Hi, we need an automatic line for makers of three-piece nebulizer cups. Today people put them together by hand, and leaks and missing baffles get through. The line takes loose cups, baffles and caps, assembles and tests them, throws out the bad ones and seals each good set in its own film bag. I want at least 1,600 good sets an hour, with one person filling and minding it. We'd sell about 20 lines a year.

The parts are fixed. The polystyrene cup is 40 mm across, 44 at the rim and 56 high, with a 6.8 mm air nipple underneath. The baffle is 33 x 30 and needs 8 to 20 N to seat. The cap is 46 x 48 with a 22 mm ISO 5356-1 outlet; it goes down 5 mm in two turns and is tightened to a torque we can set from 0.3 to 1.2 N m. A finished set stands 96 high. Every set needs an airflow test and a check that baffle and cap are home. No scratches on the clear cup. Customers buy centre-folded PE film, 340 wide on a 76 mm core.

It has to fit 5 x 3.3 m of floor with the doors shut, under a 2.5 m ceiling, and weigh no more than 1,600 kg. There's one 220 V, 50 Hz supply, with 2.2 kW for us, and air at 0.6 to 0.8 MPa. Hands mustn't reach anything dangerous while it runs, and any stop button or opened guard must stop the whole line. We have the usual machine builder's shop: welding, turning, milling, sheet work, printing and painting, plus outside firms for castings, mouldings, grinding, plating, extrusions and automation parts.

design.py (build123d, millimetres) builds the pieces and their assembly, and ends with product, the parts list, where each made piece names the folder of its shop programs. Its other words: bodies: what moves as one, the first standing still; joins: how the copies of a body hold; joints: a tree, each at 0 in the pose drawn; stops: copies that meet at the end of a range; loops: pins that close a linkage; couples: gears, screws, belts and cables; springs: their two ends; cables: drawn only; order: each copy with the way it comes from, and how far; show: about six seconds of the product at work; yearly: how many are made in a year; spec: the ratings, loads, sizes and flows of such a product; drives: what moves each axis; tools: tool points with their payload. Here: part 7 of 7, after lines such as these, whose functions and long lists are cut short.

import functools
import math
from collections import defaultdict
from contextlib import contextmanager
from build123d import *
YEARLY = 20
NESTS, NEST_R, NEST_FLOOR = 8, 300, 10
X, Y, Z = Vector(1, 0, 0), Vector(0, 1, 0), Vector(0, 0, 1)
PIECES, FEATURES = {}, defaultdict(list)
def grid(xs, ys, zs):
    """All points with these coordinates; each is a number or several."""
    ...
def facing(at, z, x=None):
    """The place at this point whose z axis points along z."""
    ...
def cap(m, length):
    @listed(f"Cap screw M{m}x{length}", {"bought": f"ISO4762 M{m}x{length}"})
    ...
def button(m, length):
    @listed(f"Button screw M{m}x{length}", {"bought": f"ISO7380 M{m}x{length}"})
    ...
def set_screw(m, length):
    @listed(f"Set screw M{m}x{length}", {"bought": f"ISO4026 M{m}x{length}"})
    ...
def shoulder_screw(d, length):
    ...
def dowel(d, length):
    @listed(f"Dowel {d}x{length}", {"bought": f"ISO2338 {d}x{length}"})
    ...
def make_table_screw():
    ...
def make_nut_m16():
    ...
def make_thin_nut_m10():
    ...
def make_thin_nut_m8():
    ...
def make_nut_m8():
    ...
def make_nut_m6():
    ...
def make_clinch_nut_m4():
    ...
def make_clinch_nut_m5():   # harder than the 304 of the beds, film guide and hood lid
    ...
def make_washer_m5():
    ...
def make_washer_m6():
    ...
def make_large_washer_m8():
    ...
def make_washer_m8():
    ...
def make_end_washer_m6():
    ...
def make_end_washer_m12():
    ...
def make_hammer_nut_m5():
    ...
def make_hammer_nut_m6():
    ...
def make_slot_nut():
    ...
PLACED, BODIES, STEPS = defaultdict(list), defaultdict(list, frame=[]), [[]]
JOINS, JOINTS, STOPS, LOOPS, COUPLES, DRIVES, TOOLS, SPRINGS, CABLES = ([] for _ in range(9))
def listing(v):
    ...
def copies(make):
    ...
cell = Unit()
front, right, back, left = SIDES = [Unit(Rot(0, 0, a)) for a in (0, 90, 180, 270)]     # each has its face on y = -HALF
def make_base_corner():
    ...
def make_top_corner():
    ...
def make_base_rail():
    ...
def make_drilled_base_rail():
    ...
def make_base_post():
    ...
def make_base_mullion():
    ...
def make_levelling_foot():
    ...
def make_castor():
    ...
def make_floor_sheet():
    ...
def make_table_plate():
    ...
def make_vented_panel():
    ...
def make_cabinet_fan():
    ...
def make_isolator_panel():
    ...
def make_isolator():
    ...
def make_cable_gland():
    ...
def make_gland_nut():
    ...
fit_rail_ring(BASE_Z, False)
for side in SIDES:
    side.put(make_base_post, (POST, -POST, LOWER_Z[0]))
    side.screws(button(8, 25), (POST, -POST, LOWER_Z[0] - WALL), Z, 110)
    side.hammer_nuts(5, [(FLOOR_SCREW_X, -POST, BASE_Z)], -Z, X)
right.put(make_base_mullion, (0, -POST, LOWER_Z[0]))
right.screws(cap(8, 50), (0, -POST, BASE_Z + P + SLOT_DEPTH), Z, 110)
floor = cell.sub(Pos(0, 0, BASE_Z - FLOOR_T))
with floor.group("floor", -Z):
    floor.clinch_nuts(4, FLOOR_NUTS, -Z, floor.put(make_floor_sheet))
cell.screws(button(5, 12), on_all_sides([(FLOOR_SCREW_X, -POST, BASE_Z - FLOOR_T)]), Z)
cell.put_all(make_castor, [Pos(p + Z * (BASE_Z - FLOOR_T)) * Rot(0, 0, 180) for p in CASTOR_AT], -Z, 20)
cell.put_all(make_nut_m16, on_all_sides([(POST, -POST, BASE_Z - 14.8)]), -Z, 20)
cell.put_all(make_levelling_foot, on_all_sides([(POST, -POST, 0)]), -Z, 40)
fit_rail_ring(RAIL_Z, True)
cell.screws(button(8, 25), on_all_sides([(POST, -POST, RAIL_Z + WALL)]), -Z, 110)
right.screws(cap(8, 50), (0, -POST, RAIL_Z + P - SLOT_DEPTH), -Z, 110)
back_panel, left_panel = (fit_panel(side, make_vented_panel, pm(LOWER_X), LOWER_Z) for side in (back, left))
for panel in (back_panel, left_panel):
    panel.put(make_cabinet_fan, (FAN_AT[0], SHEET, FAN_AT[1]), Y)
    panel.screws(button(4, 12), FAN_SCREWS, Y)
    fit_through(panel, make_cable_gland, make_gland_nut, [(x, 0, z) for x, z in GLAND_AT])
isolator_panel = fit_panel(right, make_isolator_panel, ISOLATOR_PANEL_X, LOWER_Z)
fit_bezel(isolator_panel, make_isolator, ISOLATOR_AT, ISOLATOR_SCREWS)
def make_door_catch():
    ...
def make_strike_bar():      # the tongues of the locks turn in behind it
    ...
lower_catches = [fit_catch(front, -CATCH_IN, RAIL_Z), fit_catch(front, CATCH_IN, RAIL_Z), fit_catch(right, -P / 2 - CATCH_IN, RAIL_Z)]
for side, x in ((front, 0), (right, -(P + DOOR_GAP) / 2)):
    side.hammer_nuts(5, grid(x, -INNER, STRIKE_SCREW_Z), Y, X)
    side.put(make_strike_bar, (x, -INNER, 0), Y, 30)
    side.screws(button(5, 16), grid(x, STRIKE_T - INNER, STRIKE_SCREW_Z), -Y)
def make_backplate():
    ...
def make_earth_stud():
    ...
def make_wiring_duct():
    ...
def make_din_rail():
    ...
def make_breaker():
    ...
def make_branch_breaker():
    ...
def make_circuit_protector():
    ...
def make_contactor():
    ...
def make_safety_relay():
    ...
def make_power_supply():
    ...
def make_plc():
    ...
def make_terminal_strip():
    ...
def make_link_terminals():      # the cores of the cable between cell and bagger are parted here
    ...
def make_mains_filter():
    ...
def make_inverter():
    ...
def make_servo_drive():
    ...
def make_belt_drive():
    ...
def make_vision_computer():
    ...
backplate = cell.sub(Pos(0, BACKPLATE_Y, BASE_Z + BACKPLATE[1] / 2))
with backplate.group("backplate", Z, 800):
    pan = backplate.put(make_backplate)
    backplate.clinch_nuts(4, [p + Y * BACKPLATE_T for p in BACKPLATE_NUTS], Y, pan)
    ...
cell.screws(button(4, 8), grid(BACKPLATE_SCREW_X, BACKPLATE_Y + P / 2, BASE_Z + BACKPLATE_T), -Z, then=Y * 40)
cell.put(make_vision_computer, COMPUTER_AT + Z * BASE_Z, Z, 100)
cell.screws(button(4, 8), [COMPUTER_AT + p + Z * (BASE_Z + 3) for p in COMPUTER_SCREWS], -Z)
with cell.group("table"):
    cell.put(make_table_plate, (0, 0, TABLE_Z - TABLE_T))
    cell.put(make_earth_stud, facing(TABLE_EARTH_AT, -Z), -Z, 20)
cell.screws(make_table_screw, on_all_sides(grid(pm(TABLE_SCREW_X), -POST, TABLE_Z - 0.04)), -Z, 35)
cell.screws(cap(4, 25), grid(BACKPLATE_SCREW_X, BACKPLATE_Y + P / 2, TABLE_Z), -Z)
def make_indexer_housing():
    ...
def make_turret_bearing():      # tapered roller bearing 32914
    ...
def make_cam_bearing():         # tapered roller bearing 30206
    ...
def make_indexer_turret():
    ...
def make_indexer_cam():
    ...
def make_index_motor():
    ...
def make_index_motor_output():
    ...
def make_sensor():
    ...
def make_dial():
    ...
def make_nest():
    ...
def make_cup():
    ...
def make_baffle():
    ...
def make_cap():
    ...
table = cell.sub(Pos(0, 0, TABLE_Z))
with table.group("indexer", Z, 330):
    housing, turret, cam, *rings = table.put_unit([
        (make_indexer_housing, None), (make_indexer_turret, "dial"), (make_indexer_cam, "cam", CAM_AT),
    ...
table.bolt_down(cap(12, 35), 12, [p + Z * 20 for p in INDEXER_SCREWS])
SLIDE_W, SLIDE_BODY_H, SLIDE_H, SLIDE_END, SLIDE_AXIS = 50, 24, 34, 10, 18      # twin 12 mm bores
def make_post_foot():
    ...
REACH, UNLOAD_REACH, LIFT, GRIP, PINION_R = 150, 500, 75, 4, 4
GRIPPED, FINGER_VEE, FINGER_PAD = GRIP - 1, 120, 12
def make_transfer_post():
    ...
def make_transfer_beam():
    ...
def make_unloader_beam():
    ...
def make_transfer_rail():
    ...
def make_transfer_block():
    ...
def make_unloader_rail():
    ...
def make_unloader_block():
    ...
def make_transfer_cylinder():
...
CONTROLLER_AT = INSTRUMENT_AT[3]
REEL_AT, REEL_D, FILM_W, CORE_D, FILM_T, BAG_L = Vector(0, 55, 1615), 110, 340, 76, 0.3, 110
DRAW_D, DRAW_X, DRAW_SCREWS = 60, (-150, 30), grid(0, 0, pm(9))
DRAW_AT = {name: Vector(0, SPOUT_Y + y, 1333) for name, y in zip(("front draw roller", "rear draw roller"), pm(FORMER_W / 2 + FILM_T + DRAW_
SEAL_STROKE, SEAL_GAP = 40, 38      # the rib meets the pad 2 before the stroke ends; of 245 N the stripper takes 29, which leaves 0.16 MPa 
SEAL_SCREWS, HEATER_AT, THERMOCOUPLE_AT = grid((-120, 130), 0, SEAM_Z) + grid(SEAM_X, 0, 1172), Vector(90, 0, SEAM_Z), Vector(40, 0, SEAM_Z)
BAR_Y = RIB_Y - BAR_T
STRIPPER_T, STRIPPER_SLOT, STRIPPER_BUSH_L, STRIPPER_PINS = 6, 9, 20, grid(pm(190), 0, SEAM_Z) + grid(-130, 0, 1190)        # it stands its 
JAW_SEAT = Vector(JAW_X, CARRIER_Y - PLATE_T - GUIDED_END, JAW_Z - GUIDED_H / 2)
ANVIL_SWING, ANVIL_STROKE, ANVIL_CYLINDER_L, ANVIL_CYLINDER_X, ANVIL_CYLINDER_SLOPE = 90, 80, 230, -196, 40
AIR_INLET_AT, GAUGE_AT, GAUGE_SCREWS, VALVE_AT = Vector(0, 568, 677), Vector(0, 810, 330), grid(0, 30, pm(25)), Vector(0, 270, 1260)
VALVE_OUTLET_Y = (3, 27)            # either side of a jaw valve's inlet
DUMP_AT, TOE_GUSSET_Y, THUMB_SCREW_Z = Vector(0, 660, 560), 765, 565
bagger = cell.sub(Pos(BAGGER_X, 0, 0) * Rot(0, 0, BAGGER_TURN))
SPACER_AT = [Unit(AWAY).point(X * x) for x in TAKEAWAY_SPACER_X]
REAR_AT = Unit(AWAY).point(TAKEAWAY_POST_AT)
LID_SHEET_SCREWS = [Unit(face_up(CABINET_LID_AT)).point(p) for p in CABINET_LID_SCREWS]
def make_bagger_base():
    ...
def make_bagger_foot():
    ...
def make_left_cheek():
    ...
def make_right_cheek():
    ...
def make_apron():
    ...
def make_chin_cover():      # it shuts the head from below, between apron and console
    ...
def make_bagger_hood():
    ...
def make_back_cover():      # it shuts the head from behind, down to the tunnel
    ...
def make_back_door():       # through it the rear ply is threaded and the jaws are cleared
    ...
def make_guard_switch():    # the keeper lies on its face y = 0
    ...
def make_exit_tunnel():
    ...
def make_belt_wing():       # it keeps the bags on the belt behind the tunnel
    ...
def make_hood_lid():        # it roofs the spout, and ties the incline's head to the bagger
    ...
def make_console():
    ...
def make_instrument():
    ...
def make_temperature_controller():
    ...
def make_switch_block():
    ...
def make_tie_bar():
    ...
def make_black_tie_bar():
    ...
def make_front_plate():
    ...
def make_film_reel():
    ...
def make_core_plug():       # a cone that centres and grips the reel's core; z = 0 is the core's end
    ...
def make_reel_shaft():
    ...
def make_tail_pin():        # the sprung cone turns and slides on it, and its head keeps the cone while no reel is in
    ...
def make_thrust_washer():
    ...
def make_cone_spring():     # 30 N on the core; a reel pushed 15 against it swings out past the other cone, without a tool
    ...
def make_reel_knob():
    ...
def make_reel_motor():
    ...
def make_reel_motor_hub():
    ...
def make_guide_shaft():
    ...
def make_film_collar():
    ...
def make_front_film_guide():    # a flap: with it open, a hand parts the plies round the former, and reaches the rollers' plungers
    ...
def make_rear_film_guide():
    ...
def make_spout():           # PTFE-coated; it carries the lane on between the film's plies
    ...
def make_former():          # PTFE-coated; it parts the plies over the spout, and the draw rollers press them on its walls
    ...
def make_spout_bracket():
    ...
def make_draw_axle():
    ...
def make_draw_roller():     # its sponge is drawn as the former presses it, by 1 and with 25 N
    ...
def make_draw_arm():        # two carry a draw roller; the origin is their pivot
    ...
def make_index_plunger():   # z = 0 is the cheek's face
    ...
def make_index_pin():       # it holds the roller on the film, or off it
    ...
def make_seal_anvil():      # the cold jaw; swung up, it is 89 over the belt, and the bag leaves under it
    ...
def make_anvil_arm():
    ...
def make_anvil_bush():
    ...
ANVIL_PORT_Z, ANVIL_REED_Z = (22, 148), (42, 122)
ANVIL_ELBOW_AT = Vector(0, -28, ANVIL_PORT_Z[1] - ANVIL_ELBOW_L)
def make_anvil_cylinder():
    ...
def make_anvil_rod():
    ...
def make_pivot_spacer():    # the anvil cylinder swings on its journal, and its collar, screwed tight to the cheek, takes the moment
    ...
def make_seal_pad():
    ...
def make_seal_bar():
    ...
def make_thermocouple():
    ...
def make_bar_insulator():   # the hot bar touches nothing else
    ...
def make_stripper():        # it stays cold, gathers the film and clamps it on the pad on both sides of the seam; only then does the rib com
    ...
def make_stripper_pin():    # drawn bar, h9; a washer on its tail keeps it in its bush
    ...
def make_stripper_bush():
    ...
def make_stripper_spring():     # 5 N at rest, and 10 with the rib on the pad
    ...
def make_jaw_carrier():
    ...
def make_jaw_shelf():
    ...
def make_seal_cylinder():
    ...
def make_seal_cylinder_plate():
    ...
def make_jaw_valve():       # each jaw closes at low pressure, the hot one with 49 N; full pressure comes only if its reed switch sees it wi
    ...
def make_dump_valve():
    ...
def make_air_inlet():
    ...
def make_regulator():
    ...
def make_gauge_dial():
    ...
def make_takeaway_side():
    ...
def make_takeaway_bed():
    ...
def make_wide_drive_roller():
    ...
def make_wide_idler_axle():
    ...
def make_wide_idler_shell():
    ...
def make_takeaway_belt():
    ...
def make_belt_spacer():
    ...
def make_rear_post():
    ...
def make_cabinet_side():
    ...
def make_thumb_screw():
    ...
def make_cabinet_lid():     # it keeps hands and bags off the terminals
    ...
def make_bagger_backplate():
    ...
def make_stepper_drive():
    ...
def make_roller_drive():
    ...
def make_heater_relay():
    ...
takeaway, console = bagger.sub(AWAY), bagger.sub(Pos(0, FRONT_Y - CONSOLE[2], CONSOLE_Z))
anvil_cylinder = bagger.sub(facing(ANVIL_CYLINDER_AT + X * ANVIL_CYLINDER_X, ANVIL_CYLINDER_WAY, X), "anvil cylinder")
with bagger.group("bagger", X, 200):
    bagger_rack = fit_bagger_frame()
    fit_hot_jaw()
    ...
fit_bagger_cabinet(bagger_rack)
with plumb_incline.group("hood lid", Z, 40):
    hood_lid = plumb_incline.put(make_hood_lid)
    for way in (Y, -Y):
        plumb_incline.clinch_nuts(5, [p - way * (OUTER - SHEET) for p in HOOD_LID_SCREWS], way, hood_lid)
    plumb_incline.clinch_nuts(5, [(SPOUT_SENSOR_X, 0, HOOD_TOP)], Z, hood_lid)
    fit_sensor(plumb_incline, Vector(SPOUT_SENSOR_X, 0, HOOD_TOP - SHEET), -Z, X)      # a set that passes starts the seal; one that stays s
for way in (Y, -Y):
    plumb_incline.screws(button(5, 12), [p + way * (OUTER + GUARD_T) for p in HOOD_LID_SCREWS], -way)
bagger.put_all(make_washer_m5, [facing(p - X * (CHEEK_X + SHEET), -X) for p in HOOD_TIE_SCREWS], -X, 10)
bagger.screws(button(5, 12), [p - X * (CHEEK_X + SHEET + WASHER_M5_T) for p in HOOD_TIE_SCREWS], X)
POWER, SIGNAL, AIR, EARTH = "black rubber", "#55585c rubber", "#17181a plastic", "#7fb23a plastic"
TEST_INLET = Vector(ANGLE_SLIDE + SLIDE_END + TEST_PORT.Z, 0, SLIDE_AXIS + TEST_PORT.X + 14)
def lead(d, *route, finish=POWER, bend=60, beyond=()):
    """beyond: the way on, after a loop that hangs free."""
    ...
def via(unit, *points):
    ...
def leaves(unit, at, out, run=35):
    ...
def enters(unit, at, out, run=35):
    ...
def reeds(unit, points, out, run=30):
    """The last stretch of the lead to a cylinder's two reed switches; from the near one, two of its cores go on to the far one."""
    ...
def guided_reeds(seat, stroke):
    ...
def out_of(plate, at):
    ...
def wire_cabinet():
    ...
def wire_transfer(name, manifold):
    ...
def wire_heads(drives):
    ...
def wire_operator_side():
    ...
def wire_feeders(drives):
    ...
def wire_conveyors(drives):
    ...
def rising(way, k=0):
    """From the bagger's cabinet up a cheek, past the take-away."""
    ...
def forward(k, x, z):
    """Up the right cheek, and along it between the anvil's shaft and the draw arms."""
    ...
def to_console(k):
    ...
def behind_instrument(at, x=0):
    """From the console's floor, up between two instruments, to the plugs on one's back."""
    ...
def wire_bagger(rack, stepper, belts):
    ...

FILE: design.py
def wire_sealer(plc, relay, heater):
    jaw, seat = bagger.sub(body="seal jaw"), bagger.sub(facing(JAW_SEAT, Z, Y))
    lead(7, out_of(bagger_rack, heater(-1, -6)), forward(0, 207, 1287), via(bagger, (207, -125, 1287), (140, -150, 1290)), enters(jaw, HEATER_AT + Y * (BAR_Y - 24), -Y, 45), bend=25)
    # the thermocouple's lead stands in a bow across the jaw's stroke, and is still slack with the jaw shut
    lead(3, leaves(jaw, THERMOCOUPLE_AT + Y * (BAR_Y - 34), -Y, 52), via(bagger, *grid(0, -134, (1285, 1335))),
         enters(console, (CONTROLLER_AT.X - 15, INSTRUMENT[2], 86), Y, 41), finish=SIGNAL, bend=25)
    lead(4, out_of(bagger_rack, heater(-1, 6)), to_console(3), via(console, (100, 45, -85)), behind_instrument(CONTROLLER_AT, 15), finish=SIGNAL, bend=25)
    lead(4, out_of(bagger_rack, plc(-1, -17)), forward(2, 201, 1297), via(bagger, (201, -110, 1297), (-125, -122, 1297)), guided_reeds(seat, SEAL_STROKE), finish=SIGNAL, bend=25)
    lead(4, out_of(bagger_rack, plc(-1, -28)), rising(-1, 3), via(bagger, (-170, 300, 1230), (-170, 210, 1400)),
         reeds(anvil_cylinder, grid(0, 18, ANVIL_REED_Z), Y, 20), finish=SIGNAL)
    lead(4, out_of(bagger_rack, relay(-1, -8)), via(bagger, (150, 900, 640)), enters(bagger, DUMP_AT + Vector(SPAN - 18, 80, 13), Y, 40), finish=SIGNAL)
    tap_off, dump = GAUGE_AT + Y * 85, DUMP_AT + Vector(SPAN - 18, 30, 0)
    lead(8, leaves(bagger, AIR_INLET_AT - X * SPAN, X, 50), via(bagger, tap_off + Vector(120, 0, 5), tap_off + Vector(CHEEK_X + 28, 0, 5)),
         enters(bagger, GAUGE_AT + Vector(CHEEK_X + 50, 50, 0), Y, 20), finish=AIR)
    lead(8, leaves(bagger, GAUGE_AT + Vector(CHEEK_X + 25, 50, 0), Y, 15), via(bagger, tap_off + Vector(CHEEK_X + 18, 0, -5), tap_off + Vector(130, 0, -5)),
         enters(bagger, dump - Z * 30, -Z, 50), finish=AIR)
    valve = lambda way, y, z: VALVE_AT + Vector(way * (SPAN - 9), y, z)
    for way in (1, -1):
        lead(4, out_of(bagger_rack, plc(-1, 11.5 + 5.5 * way)), rising(way, 4), enters(bagger, valve(way, 55, -14), -Z, 30), finish=SIGNAL)
        lead(8, leaves(bagger, dump + Z * 30, Z, 50), rising(way, 2)[1:], enters(bagger, valve(way, 15, -14), -Z, 30), finish=AIR)
    anvil_ports = enters(anvil_cylinder, ANVIL_ELBOW_AT, -Z, 4), enters(anvil_cylinder, (0, -35, ANVIL_PORT_Z[0]), -Y, 4)
    for k, (x, y, anvil_port) in enumerate(zip((-12, 12 - SEAL_STROKE - GUIDED_OVER), VALVE_OUTLET_Y, anvil_ports)):
        port, z = Vector(x, 0, GUIDED_H + 10), 1298 + 8 * k
        lead(6, via(bagger, valve(1, y, 14), (208, VALVE_AT.Y + y, z), (208, JAW_SEAT.Y + x, z)), enters(seat, port, Z, z - JAW_SEAT.Z - port.Z), finish=AIR, bend=20)
        lead(6, leaves(bagger, valve(-1, y, 14), Z, 8), beyond=anvil_port, finish=AIR)


# Supply rails.
# 220 V, 16 A: mains cord > isolator > C16 breaker > filter. From the filter: the 24 V supply, and two 18 A contactors in series.
# 220 V behind the contactors, in three C6 branches: inverter (index motor 2.2 A, and its brake) and belt drive (outfeed 0.5 A);
#   servo drives (press 1.1 A with brake, capper 1.7 A; power and encoder leads); feeder controllers (three bowls 0.7 A, three linear feeders 0.15 A).
# 24 V, 10 A > circuit protector: PLC 2 A, safety relay 1 A, vision computer and monitor 6 A, touch screen and cameras 2 A, fans and beacon 1 A,
#   valve manifolds 2 A, sensors and reed switches 1 A.
# Stop circuit, two channels: the cell's stop button and five door switches > its safety relay > both contactors, safe torque off and the air unit's dump valve.
#   The two safety relays are linked through the floor cable, so each stop button and each guard switch stops cell, conveyors and bagger.
# Load cell, dwell, home, part-ready and nest sensors > PLC. Reed switches > PLC: those of a transfer unit in its station's cable,
#   those of escapements, capper lift, cup clamp and test head by leads of their own. The dial turns only with clamp and test head back, and all lifts over it up.
# PLC > the run input of each feeder controller: bowls and tracks stand while the dial does.
# Earth: cord > backplate stud > filter, table stud and isolator panel; motors, feeders and the bagger by a core of their cables.
# Floor cable, 3 x 1.5 + 8 x 0.5 mm2, between the link terminals of both cabinets: 220 V, 3.5 A from the filter;
#   beyond the partition, the stop loop between the safety relays (4 cores), and ready, fault, run and 0 V between the PLCs, so that the cell waits for the bagger.
# Bagger, 220 V: link terminals > its own C6 breaker > two contactors in series > belt drive (incline, take-away) and heater relay (seal bar, 1.8 A).
#   Thermocouple in the seal bar > temperature controller > heater relay; the controller's alarm contact > PLC, in the console's cable.
#   Its 24 V, 10 A > circuit protector: PLC, instruments, counting and spout sensors, and the reed switches of both jaws 2 A, safety relay 1 A,
#   and 6 A through a pole of both contactors for all that moves: stepper drive (reel 3 A), roller drive (2 x 1.2 A, with the encoders)
#   and the PLC's outputs for the two jaw valves. The hot jaw starts only once the anvil's reed switch sees it shut.
#   The console's and the incline's stop buttons, and the guard switches of film flap and back door > its safety relay > both contactors and the dump valve.
# Air, 0.5 MPa: air unit > two manifolds > a bundle to each station; inlet > regulator > dump valve > two jaw valves > seal cylinder and anvil cylinder.
cell_drives = wire_cabinet()
for name, manifold in dict(cup=1, baffle=1, cap=1, reject=0, unload=0).items():
    wire_transfer(name, manifold)
wire_heads(cell_drives)
wire_operator_side()
wire_feeders(cell_drives)
wire_sealer(*wire_bagger(*wire_conveyors(cell_drives)))


LOADERS, PICKERS = ("cup", "baffle", "cap"), ("reject", "unload")
BELT_SPEED = {"outfeed belt": -330, "incline belt": 330, "take-away belt": -825}      # each carries away from the cell


def each(names, joint, value):
    return {f"{name} {joint}": value for name in names}


PRESSED, ON_CAP = TOUCH_DOWN + PUNCH_SINK, CAPPER_STROKE - CHUCK_SINK
DRAW = round(math.degrees(2 * BAG_L / DRAW_D))
CYCLE = [       # from and to, in seconds of the 2 s cycle; no move asks more than its drive's speed
    (0, 0.55, {"dial": 360 / NESTS}),
    (0, 0.2, each(LOADERS, "lift", LIFT)),
    (0.2, 0.3, each(LOADERS, "jaw", GRIPPED)),
    (0.3, 0.55, each(LOADERS, "lift", 0)),
    (0.55, 1.0, {**each(LOADERS, "slide", -REACH), **each(LOADERS, "escapement", -SHIFT)}),
    (1.0, 1.2, each(LOADERS, "lift", LIFT)),
    (1.2, 1.3, each(LOADERS, "jaw", 0)),
    (1.3, 1.55, each(LOADERS, "lift", 0)),
    (1.55, 2.0, {**each(LOADERS, "slide", 0), **each(LOADERS, "escapement", 0)}),

    (0.55, 1.0, {"press": TOUCH_DOWN, "capper lift": ON_CAP}),
    (0.55, 0.75, {"cup clamp": round(CLAMPED, 1)}),
    (1.0, 1.1, {"press": PRESSED, "punch": PUNCH_SINK, "capper lift": CAPPER_STROKE, "chuck": CHUCK_SINK}),
    (1.2, 1.3, {"press": TOUCH_DOWN, "punch": 0}),
    (1.3, 1.75, {"press": 0}),
    (1.1, 1.55, {"capper spindle": 720}),
    (1.55, 1.6, {"capper lift": ON_CAP, "chuck": 0}),
    (1.6, 1.9, {"capper lift": 0}),
    (1.9, 2.0, {"cup clamp": 0}),       # only once the chuck is off the cap, and up

    (0, 0.55, {"reject slide": -REACH, "unload slide": -UNLOAD_REACH}),
    (0.55, 0.75, each(PICKERS, "lift", LIFT)),
    (0.75, 0.8, each(PICKERS, "jaw", GRIPPED)),
    (0.8, 1.0, {"test head": TEST_STROKE, "unload lift": 0}),
    (1.1, 1.3, {"test head": 0}),
    (1.3, 1.55, {"reject lift": 0}),
    (1.55, 1.9, {"reject slide": 0}),
    (1.9, 2.0, {"reject jaw": 0}),
    (1.0, 1.55, {"unload slide": 0}),
    (1.55, 1.75, {"unload lift": LIFT}),
    (1.75, 1.8, {"unload jaw": 0}),
    (1.8, 2.0, {"unload lift": 0}),

    (0, 0.55, {**dict.fromkeys(DRAW_AT, DRAW), "film reel": round(DRAW * DRAW_D / REEL_D)}),
    (0.55, 0.8, {"anvil rod": ANVIL_STROKE}),
    (0.8, 1.0, {"seal jaw": SEAL_GAP - STRIPPER_T}),
    (1.0, 1.1, {"seal jaw": SEAL_GAP, "stripper": STRIPPER_T}),
    (1.6, 1.65, {"seal jaw": SEAL_GAP - STRIPPER_T, "stripper": 0}),        # after half a second on the film
    (1.65, 1.9, {"seal jaw": 0, "anvil rod": 0}),       # the bag is 290 down the belt before the anvil comes again
    (0, 2.0, {belt: 2 * speed for belt, speed in BELT_SPEED.items()}),
]
SLOWED, TIMES = 3, sorted({t for start, end, _ in CYCLE for t in (start, end)})

def place_at(joint, time):
    place = 0
    for start, end, move in sorted(CYCLE, key=lambda row: row[0]):
        if joint in move and start < time:
            place += (move[joint] - place) * min(1, (time - start) / (end - start))
    return round(place, 2)


SHOW = [{"move": {joint: place_at(joint, b) for start, end, move in CYCLE if start < b and a < end for joint in move},
         "seconds": round(SLOWED * (b - a), 2), "steady": True} for a, b in zip(TIMES, TIMES[1:])]

SPEC = {
    "grams": 1_440_000,
    "volts": 220,
    "watts": 2200,
    "hot": {"Seal bar-1": 180},
    # the test air; all other air runs in bought valves, tubes and cylinders
    "flows": [{"of": "air", "bar": 1, "bore": 2, "in": listing(test_head.point(TEST_INLET - Z * 2)),
               "out": listing(test_head.point((ANGLE_SLIDE + SLIDE_END + NOZZLE_L - 2, 0, SLIDE_AXIS)))}],
}


if __name__ == "__main__":
    assembly = Compound(children=[
        *copies(make_base_rail),  # Base rail
        *copies(make_drilled_base_rail),  # Drilled base rail
        *copies(make_slot_nut),  # Slot nut M8
        *copies(make_base_corner),  # Base corner
        *copies(make_base_post),  # Base post
        *copies(make_hammer_nut_m5),  # Hammer nut M5
        *copies(make_base_mullion),  # Base mullion
        *copies(make_floor_sheet),  # Floor sheet
        *copies(make_clinch_nut_m4),  # Clinch nut M4
        *copies(make_castor),  # Castor
        *copies(make_nut_m16),  # Nut M16
        *copies(make_levelling_foot),  # Levelling foot
        *copies(make_vented_panel),  # Vented panel
        *copies(make_cabinet_fan),  # Cabinet fan
        *copies(make_cable_gland),  # Cable gland
        *copies(make_gland_nut),  # Gland nut
        *copies(make_isolator_panel),  # Isolator panel
        *copies(make_isolator),  # Isolator
        *copies(make_door_catch),  # Door catch
        *copies(make_strike_bar),  # Strike bar
        *copies(make_backplate),  # Backplate
        *copies(make_wiring_duct),  # Wiring duct
        *copies(make_din_rail),  # DIN rail
        *copies(make_breaker),  # Breaker
        *copies(make_contactor),  # Contactor
        *copies(make_safety_relay),  # Safety relay
        *copies(make_power_supply),  # Power supply
        *copies(make_circuit_protector),  # Circuit protector
        *copies(make_plc),  # PLC
        *copies(make_terminal_strip),  # Terminal strip
        *copies(make_branch_breaker),  # Branch breaker
        *copies(make_link_terminals),  # Link terminals
        *copies(make_mains_filter),  # Mains filter
        *copies(make_inverter),  # Inverter
        *copies(make_servo_drive),  # Servo drive
        *copies(make_belt_drive),  # Belt drive
        *copies(make_earth_stud),  # Earth stud
        *copies(make_vision_computer),  # Vision computer
        *copies(make_table_plate),  # Table plate
        *copies(make_table_screw),  # Countersunk screw M8x30
        *copies(make_indexer_housing),  # Indexer housing
        *copies(make_indexer_turret),  # Indexer turret
        *copies(make_indexer_cam),  # Indexer cam
        *copies(make_turret_bearing),  # Turret bearing
        *copies(make_cam_bearing),  # Cam bearing
        *copies(make_index_motor),  # Index motor
        *copies(make_index_motor_output),  # Index motor output
        *copies(make_end_washer_m12),  # End washer M12
        *copies(make_sensor),  # Sensor
        *copies(make_grommet),  # Grommet
        *copies(make_slide_bracket),  # Slide bracket
        *copies(make_test_cylinder),  # Test cylinder
        *copies(make_test_table),  # Test table
        *copies(make_test_nozzle),  # Test nozzle
        *copies(make_nozzle_seal),  # Nozzle seal
        *copies(make_air_fitting),  # Air fitting
        *copies(make_rod_foot),  # Rod foot
        *copies(make_anvil),  # Anvil
        *copies(make_dial),  # Dial
        *copies(make_nest),  # Nest
        *copies(make_cup),  # Cup
        *copies(make_baffle),  # Baffle
        *copies(make_cap),  # Cap
        *copies(make_post_foot),  # Post foot
        *copies(make_cup_feed_post),  # Cup feed post
        *copies(make_feed_plate),  # Feed plate
        *copies(make_riser),  # Riser
        *copies(make_escapement_cylinder),  # Escapement cylinder
        *copies(make_escapement_table),  # Escapement table
        *copies(make_cup_shuttle),  # Cup shuttle
        *copies(make_cup_back_stop),  # Cup back stop
        *copies(make_linear_feeder),  # Linear feeder
        *copies(make_track),  # Track
        *copies(make_track_guide),  # Track guide
        *copies(make_cup_track_spacer),  # Cup track spacer
        *copies(make_track_cover),  # Track cover
        *copies(make_baffle_feed_post),  # Baffle feed post
        *copies(make_baffle_shuttle),  # Baffle shuttle
        *copies(make_baffle_guide),  # Baffle guide
        *copies(make_baffle_track_spacer),  # Baffle track spacer
        *copies(make_cap_feed_post),  # Cap feed post
        *copies(make_cap_shuttle),  # Cap shuttle
        *copies(make_cap_track_spacer),  # Cap track spacer
        *copies(make_camera_rod),  # Camera rod
        *copies(make_camera_plate),  # Camera plate
        *copies(make_camera),  # Camera
        *copies(make_head_post),  # Head post
        *copies(make_hammer_nut_m6),  # Hammer nut M6
        *copies(make_press_plate),  # Press plate
        *copies(make_press_rail),  # Press rail
        *copies(make_press_block),  # Press block
        *copies(make_buffer),  # Buffer
        *copies(make_ram_plate),  # Ram plate
        *copies(make_ram_arm),  # Ram arm
        *copies(make_load_cell),  # Load cell
        *copies(make_punch_stem),  # Punch stem
        *copies(make_punch_spring),  # Punch spring
        *copies(make_punch),  # Punch
        *copies(make_ball_nut),  # Ball nut
        *copies(make_ball_screw),  # Ball screw
        *copies(make_press_head),  # Press head
        *copies(make_screw_support),  # Screw support
        *copies(make_support_sleeve),  # Support sleeve
        *copies(make_press_coupling),  # Press coupling
        *copies(make_press_motor),  # Press motor
        *copies(make_press_motor_shaft),  # Press motor shaft
        *copies(make_clamp_cylinder),  # Clamp cylinder
        *copies(make_clamp_table),  # Clamp table
        *copies(make_clamp_jaw),  # Clamp jaw
        *copies(make_clamp_pad),  # Clamp pad
        *copies(make_stripper_fork),  # Stripper fork
        *copies(make_guided_cylinder),  # Guided cylinder
        *copies(make_guided_plate),  # Guided plate
        *copies(make_spindle_housing),  # Spindle housing
        *copies(make_bearing_outer_ring),  # Bearing outer ring
        *copies(make_bearing_inner_ring),  # Bearing inner ring
        *copies(make_capper_arm),  # Capper arm
        *copies(make_spindle),  # Spindle
        *copies(make_capper_coupling),  # Capper coupling
        *copies(make_gearbox),  # Gearbox
        *copies(make_gearbox_carrier),  # Gearbox carrier
        *copies(make_gearbox_sun),  # Gearbox sun
        *copies(make_capper_motor),  # Capper motor
        *copies(make_capper_motor_shaft),  # Capper motor shaft
        *copies(make_chuck_spring),  # Chuck spring
        *copies(make_chuck),  # Chuck
        *copies(make_chuck_insert),  # Chuck insert
        *copies(make_transfer_post),  # Transfer post
        *copies(make_transfer_beam),  # Transfer beam
        *copies(make_transfer_rail),  # Transfer rail
        *copies(make_transfer_block),  # Transfer block
        *copies(make_transfer_cylinder),  # Transfer cylinder
        *copies(make_transfer_slider),  # Transfer slider
        *copies(make_end_plate),  # End plate
        *copies(make_thin_nut_m10),  # Thin nut M10
        *copies(make_shock_absorber),  # Shock absorber
        *copies(make_thin_nut_m8),  # Thin nut M8
        *copies(make_carriage),  # Carriage
        *copies(make_lift_cylinder),  # Lift cylinder
        *copies(make_lift_table),  # Lift table
        *copies(make_gripper_adapter),  # Gripper adapter
        *copies(make_gripper),  # Gripper
        *copies(make_gripper_pinion),  # Gripper pinion
        *copies(make_gripper_jaw),  # Gripper jaw
        *copies(make_cup_finger),  # Cup finger
        *copies(make_baffle_finger),  # Baffle finger
        *copies(make_cap_finger),  # Cap finger
        *copies(make_reject_finger),  # Reject finger
        *copies(make_unloader_beam),  # Unloader beam
        *copies(make_unloader_rail),  # Unloader rail
        *copies(make_unloader_block),  # Unloader block
        *copies(make_unloader_cylinder),  # Unloader cylinder
        *copies(make_unloader_slider),  # Unloader slider
        *copies(make_hose_post),  # Hose post
        *copies(make_hose_clip),  # Hose clip
        *copies(make_chute_leg),  # Chute leg
        *copies(make_reject_chute),  # Reject chute
        *copies(make_chute_cheek),  # Chute cheek
        *copies(make_valve_manifold),  # Valve manifold
        *copies(make_near_guard_post),  # Near guard post
        *copies(make_far_guard_post),  # Far guard post
        *copies(make_guard_post),  # Guard post
        *copies(make_gusset),  # Gusset
        *copies(make_door_rail),  # Door rail
        *copies(make_guard_rail),  # Guard rail
        *copies(make_door_mullion),  # Door mullion
        *copies(make_side_mullion),  # Side mullion
        *copies(make_pier),  # Pier
        *copies(make_hose_arm),  # Hose arm
        *copies(make_shelf_rail),  # Shelf rail
        *copies(make_touch_screen_rail),  # Touch screen rail
        *copies(make_monitor_head_rail),  # Monitor head rail
        *copies(make_top_corner),  # Top corner
        *copies(make_monitor_panel),  # Monitor panel
        *copies(make_touch_screen_panel),  # Touch screen panel
        *copies(make_monitor),  # Monitor
        *copies(make_monitor_glass),  # Monitor glass
        *copies(make_touch_screen),  # Touch screen
        *copies(make_touch_glass),  # Touch glass
        *copies(make_service_socket),  # Service socket
        *copies(make_panel_knob),  # Panel knob
        *copies(make_nut_m6),  # Nut M6
        *copies(make_air_unit),  # Air unit
        *copies(make_keyboard_tray),  # Keyboard tray
        *copies(make_keyboard),  # Keyboard
        *copies(make_box_spacer),  # Box spacer
        *copies(make_button_box),  # Button box
        *copies(make_stop_button),  # Stop button
        *copies(make_button_nut),  # Button nut
        *copies(make_push_button),  # Push button
        *copies(make_mouse_shelf),  # Mouse shelf
        *copies(make_roof),  # Roof
        *copies(make_beacon),  # Beacon
        *copies(make_back_feed_pane),  # Back feed pane
        *copies(make_guard_pane),  # Guard pane
        *copies(make_left_feed_pane),  # Left feed pane
        *copies(make_side_pane),  # Side pane
        *copies(make_upper_door),  # Upper door
        *copies(make_hinge_frame_leaf),  # Hinge frame leaf
        *copies(make_hinge_door_leaf),  # Hinge door leaf
        *copies(make_door_keeper),  # Door keeper
        *copies(make_window),  # Window
        *copies(make_door_pull),  # Door pull
        *copies(make_front_door),  # Front door
        *copies(make_door_lock),  # Door lock
        *copies(make_lock_tongue),  # Lock tongue
        *copies(make_side_door),  # Side door
        *copies(make_foot_plate),  # Foot plate
        *copies(make_stand_leg),  # Stand leg
        *copies(make_leg_cap),  # Leg cap
        *copies(make_long_stand_rail),  # Long stand rail
        *copies(make_short_stand_rail),  # Short stand rail
        *copies(make_stand_shelf),  # Stand shelf
        *copies(make_feeder_controller),  # Feeder controller
        *copies(make_cap_stand_plate),  # Cap stand plate
        *copies(make_stand_tie),  # Stand tie
        *copies(make_washer_m6),  # Washer M6
        *copies(make_deck_riser),  # Deck riser
        *copies(make_cap_deck),  # Cap deck
        *copies(make_bowl_drive),  # Bowl drive
        *copies(make_cap_bowl),  # Cap bowl
        *copies(make_twin_stand_plate),  # Twin stand plate
        *copies(make_cup_bowl),  # Cup bowl
        *copies(make_jacking_stud),  # Jacking stud
        *copies(make_nut_m8),  # Nut M8
        *copies(make_washer_m8),  # Washer M8
        *copies(make_baffle_deck),  # Baffle deck
        *copies(make_baffle_bowl),  # Baffle bowl
        *copies(make_cap_cover_wall),  # Cap cover wall
        *copies(make_cap_cover_end),  # Cap cover end
        *copies(make_cover_lid),  # Cover lid
        *copies(make_knob),  # Knob
        *copies(make_twin_cover_wall),  # Twin cover wall
        *copies(make_twin_cover_back),  # Twin cover back
        *copies(make_outfeed_bed),  # Outfeed bed
        *copies(make_clinch_nut_m5),  # Clinch nut M5
        *copies(make_drive_roller),  # Drive roller
        *copies(make_key),  # Key
        *copies(make_idler_axle),  # Idler axle
        *copies(make_idler_shell),  # Idler shell
        *copies(make_outfeed_belt),  # Outfeed belt
        *copies(make_outfeed_side),  # Outfeed side
        *copies(make_washer_m12),  # Washer M12
        *copies(make_thin_nut_m12),  # Thin nut M12
        *copies(make_bearing_flange),  # Bearing flange
        *copies(make_bearing_insert),  # Bearing insert
        *copies(make_belt_motor),  # Belt motor
        *copies(make_belt_motor_hub),  # Belt motor hub
        *copies(make_end_washer_m6),  # End washer M6
        *copies(make_outfeed_base),  # Outfeed base
        *copies(make_gap_bar),  # Gap bar
        *copies(make_outfeed_guide),  # Outfeed guide
        *copies(make_incline_bed),  # Incline bed
        *copies(make_incline_belt),  # Incline belt
        *copies(make_incline_side),  # Incline side
        *copies(make_motor_cover),  # Motor cover
        *copies(make_cross_rod),  # Cross rod
        *copies(make_guide_clamp),  # Guide clamp
        *copies(make_short_knob),  # Short knob
        *copies(make_stay),  # Stay
        *copies(make_gold_stay),  # Gold stay
        *copies(make_guide_tube),  # Guide tube
        *copies(make_inlet_cheek),  # Inlet cheek
        *copies(make_far_hood_plate),  # Far hood plate
        *copies(make_near_hood_plate),  # Near hood plate
        *copies(make_sensor_stay),  # Sensor stay
        *copies(make_sensor_arm),  # Sensor arm
        *copies(make_stop_box),  # Stop box
        *copies(make_stand_block),  # Stand block
        *copies(make_brass_knob),  # Brass knob
        *copies(make_lock_knob),  # Lock knob
        *copies(make_foot_bar),  # Foot bar
        *copies(make_cross_bar),  # Cross bar
        *copies(make_incline_leg),  # Incline leg
        *copies(make_small_foot),  # Small foot
        *copies(make_link_plate),  # Link plate
        *copies(make_lane_guide),  # Lane guide
        *copies(make_top_guide),  # Top guide
        *copies(make_bagger_base),  # Bagger base
        *copies(make_bagger_foot),  # Bagger foot
        *copies(make_left_cheek),  # Left cheek
        *copies(make_rear_post),  # Rear post
        *copies(make_right_cheek),  # Right cheek
        *copies(make_bagger_backplate),  # Bagger backplate
        *copies(make_stepper_drive),  # Stepper drive
        *copies(make_takeaway_bed),  # Take-away bed
        *copies(make_wide_drive_roller),  # Wide drive roller
        *copies(make_wide_idler_axle),  # Wide idler axle
        *copies(make_wide_idler_shell),  # Wide idler shell
        *copies(make_takeaway_belt),  # Take-away belt
        *copies(make_takeaway_side),  # Take-away side
        *copies(make_belt_spacer),  # Belt spacer
        *copies(make_jaw_shelf),  # Jaw shelf
        *copies(make_seal_cylinder),  # Seal cylinder
        *copies(make_seal_cylinder_plate),  # Seal cylinder plate
        *copies(make_jaw_carrier),  # Jaw carrier
        *copies(make_stripper_bush),  # Stripper bush
        *copies(make_seal_bar),  # Seal bar
        *copies(make_bar_insulator),  # Bar insulator
        *copies(make_thermocouple),  # Thermocouple
        *copies(make_stripper_pin),  # Stripper pin
        *copies(make_washer_m5),  # Washer M5
        *copies(make_stripper_spring),  # Stripper spring
        *copies(make_stripper),  # Stripper
        *copies(make_seal_anvil),  # Seal anvil
        *copies(make_seal_pad),  # Seal pad
        *copies(make_anvil_arm),  # Anvil arm

        *copies(make_anvil_bush),  # Anvil bush
        *copies(make_guide_shaft),  # Guide shaft
        *copies(make_anvil_cylinder),  # Anvil cylinder
        *copies(make_anvil_rod),  # Anvil rod
        *copies(make_pivot_spacer),  # Pivot spacer
        *copies(make_jaw_valve),  # Jaw valve
        *copies(make_dump_valve),  # Dump valve
        *copies(make_spout_bracket),  # Spout bracket
        *copies(make_spout),  # Spout
        *copies(make_former),  # Former
        *copies(make_draw_axle),  # Draw axle
        *copies(make_draw_roller),  # Draw roller
        *copies(make_draw_arm),  # Draw arm
        *copies(make_index_plunger),  # Index plunger
        *copies(make_index_pin),  # Index pin
        *copies(make_guard_switch),  # Guard switch
        *copies(make_front_film_guide),  # Front film guide
        *copies(make_rear_film_guide),  # Rear film guide
        *copies(make_tail_pin),  # Tail pin
        *copies(make_core_plug),  # Core plug
        *copies(make_thrust_washer),  # Thrust washer
        *copies(make_cone_spring),  # Cone spring
        *copies(make_film_reel),  # Film reel
        *copies(make_reel_knob),  # Reel knob
        *copies(make_reel_motor),  # Reel motor
        *copies(make_reel_motor_hub),  # Reel motor hub
        *copies(make_reel_shaft),  # Reel shaft
        *copies(make_film_collar),  # Film collar
        *copies(make_black_tie_bar),  # Black tie bar
        *copies(make_tie_bar),  # Tie bar
        *copies(make_front_plate),  # Front plate
        *copies(make_large_washer_m8),  # Large washer M8
        *copies(make_console),  # Console
        *copies(make_instrument),  # Instrument
        *copies(make_temperature_controller),  # Temperature controller
        *copies(make_switch_block),  # Switch block
        *copies(make_apron),  # Apron
        *copies(make_chin_cover),  # Chin cover
        *copies(make_exit_tunnel),  # Exit tunnel
        *copies(make_belt_wing),  # Belt wing
        *copies(make_back_cover),  # Back cover
        *copies(make_back_door),  # Back door
        *copies(make_bagger_hood),  # Bagger hood
        *copies(make_regulator),  # Regulator
        *copies(make_gauge_dial),  # Gauge dial
        *copies(make_air_inlet),  # Air inlet
        *copies(make_roller_drive),  # Roller drive
        *copies(make_heater_relay),  # Heater relay
        *copies(make_cabinet_lid),  # Cabinet lid
        *copies(make_cabinet_side),  # Cabinet side
        *copies(make_thumb_screw),  # Thumb screw
        *copies(make_hood_lid),  # Hood lid
        *copies(button(4, 8)),  # Button screw M4x8
        *copies(button(4, 12)),  # Button screw M4x12
        *copies(button(5, 8)),  # Button screw M5x8
        *copies(button(5, 12)),  # Button screw M5x12
        *copies(button(5, 14)),  # Button screw M5x14
        *copies(button(5, 16)),  # Button screw M5x16
        *copies(button(5, 20)),  # Button screw M5x20
        *copies(button(8, 25)),  # Button screw M8x25
        *copies(cap(3, 10)),  # Cap screw M3x10
        *copies(cap(3, 12)),  # Cap screw M3x12
        *copies(cap(4, 12)),  # Cap screw M4x12
        *copies(cap(4, 16)),  # Cap screw M4x16
        *copies(cap(4, 25)),  # Cap screw M4x25
        *copies(cap(4, 45)),  # Cap screw M4x45
        *copies(cap(4, 60)),  # Cap screw M4x60
        *copies(cap(4, 70)),  # Cap screw M4x70
        *copies(cap(5, 16)),  # Cap screw M5x16
        *copies(cap(5, 20)),  # Cap screw M5x20
        *copies(cap(5, 30)),  # Cap screw M5x30
        *copies(cap(5, 35)),  # Cap screw M5x35
        *copies(cap(5, 50)),  # Cap screw M5x50
        *copies(cap(5, 90)),  # Cap screw M5x90
        *copies(cap(6, 16)),  # Cap screw M6x16
        *copies(cap(6, 20)),  # Cap screw M6x20
        *copies(cap(6, 30)),  # Cap screw M6x30
        *copies(cap(6, 50)),  # Cap screw M6x50
        *copies(cap(6, 55)),  # Cap screw M6x55
        *copies(cap(6, 80)),  # Cap screw M6x80
        *copies(cap(8, 25)),  # Cap screw M8x25
        *copies(cap(8, 30)),  # Cap screw M8x30
        *copies(cap(8, 50)),  # Cap screw M8x50
        *copies(cap(8, 85)),  # Cap screw M8x85
        *copies(cap(12, 35)),  # Cap screw M12x35
        *copies(dowel(4, 24)),  # Dowel 4x24
        *copies(dowel(6, 24)),  # Dowel 6x24
        *copies(dowel(8, 24)),  # Dowel 8x24
        *copies(dowel(8, 40)),  # Dowel 8x40
        *copies(set_screw(5, 5)),  # Set screw M5x5
        *copies(set_screw(6, 12)),  # Set screw M6x12
        *copies(shoulder_screw(8, 16)),  # Shoulder screw 8x16
        *copies(shoulder_screw(10, 16)),  # Shoulder screw 10x16
    ])

product = {
    "name": "Nebulizer cup assembly line",
    "yearly": YEARLY,
    "pieces": {make.piece: PIECES[make.piece] for make in PLACED},
    "bodies": dict(BODIES),
    "joins": JOINS,
    "joints": JOINTS,
    "stops": STOPS,
    "loops": LOOPS,
    "couples": COUPLES,
    "springs": SPRINGS,
    "drives": DRIVES,
    "tools": TOOLS,
    "cables": CABLES,
    "order": STEPS[0],
    "spec": SPEC,
    "show": SHOW,
}
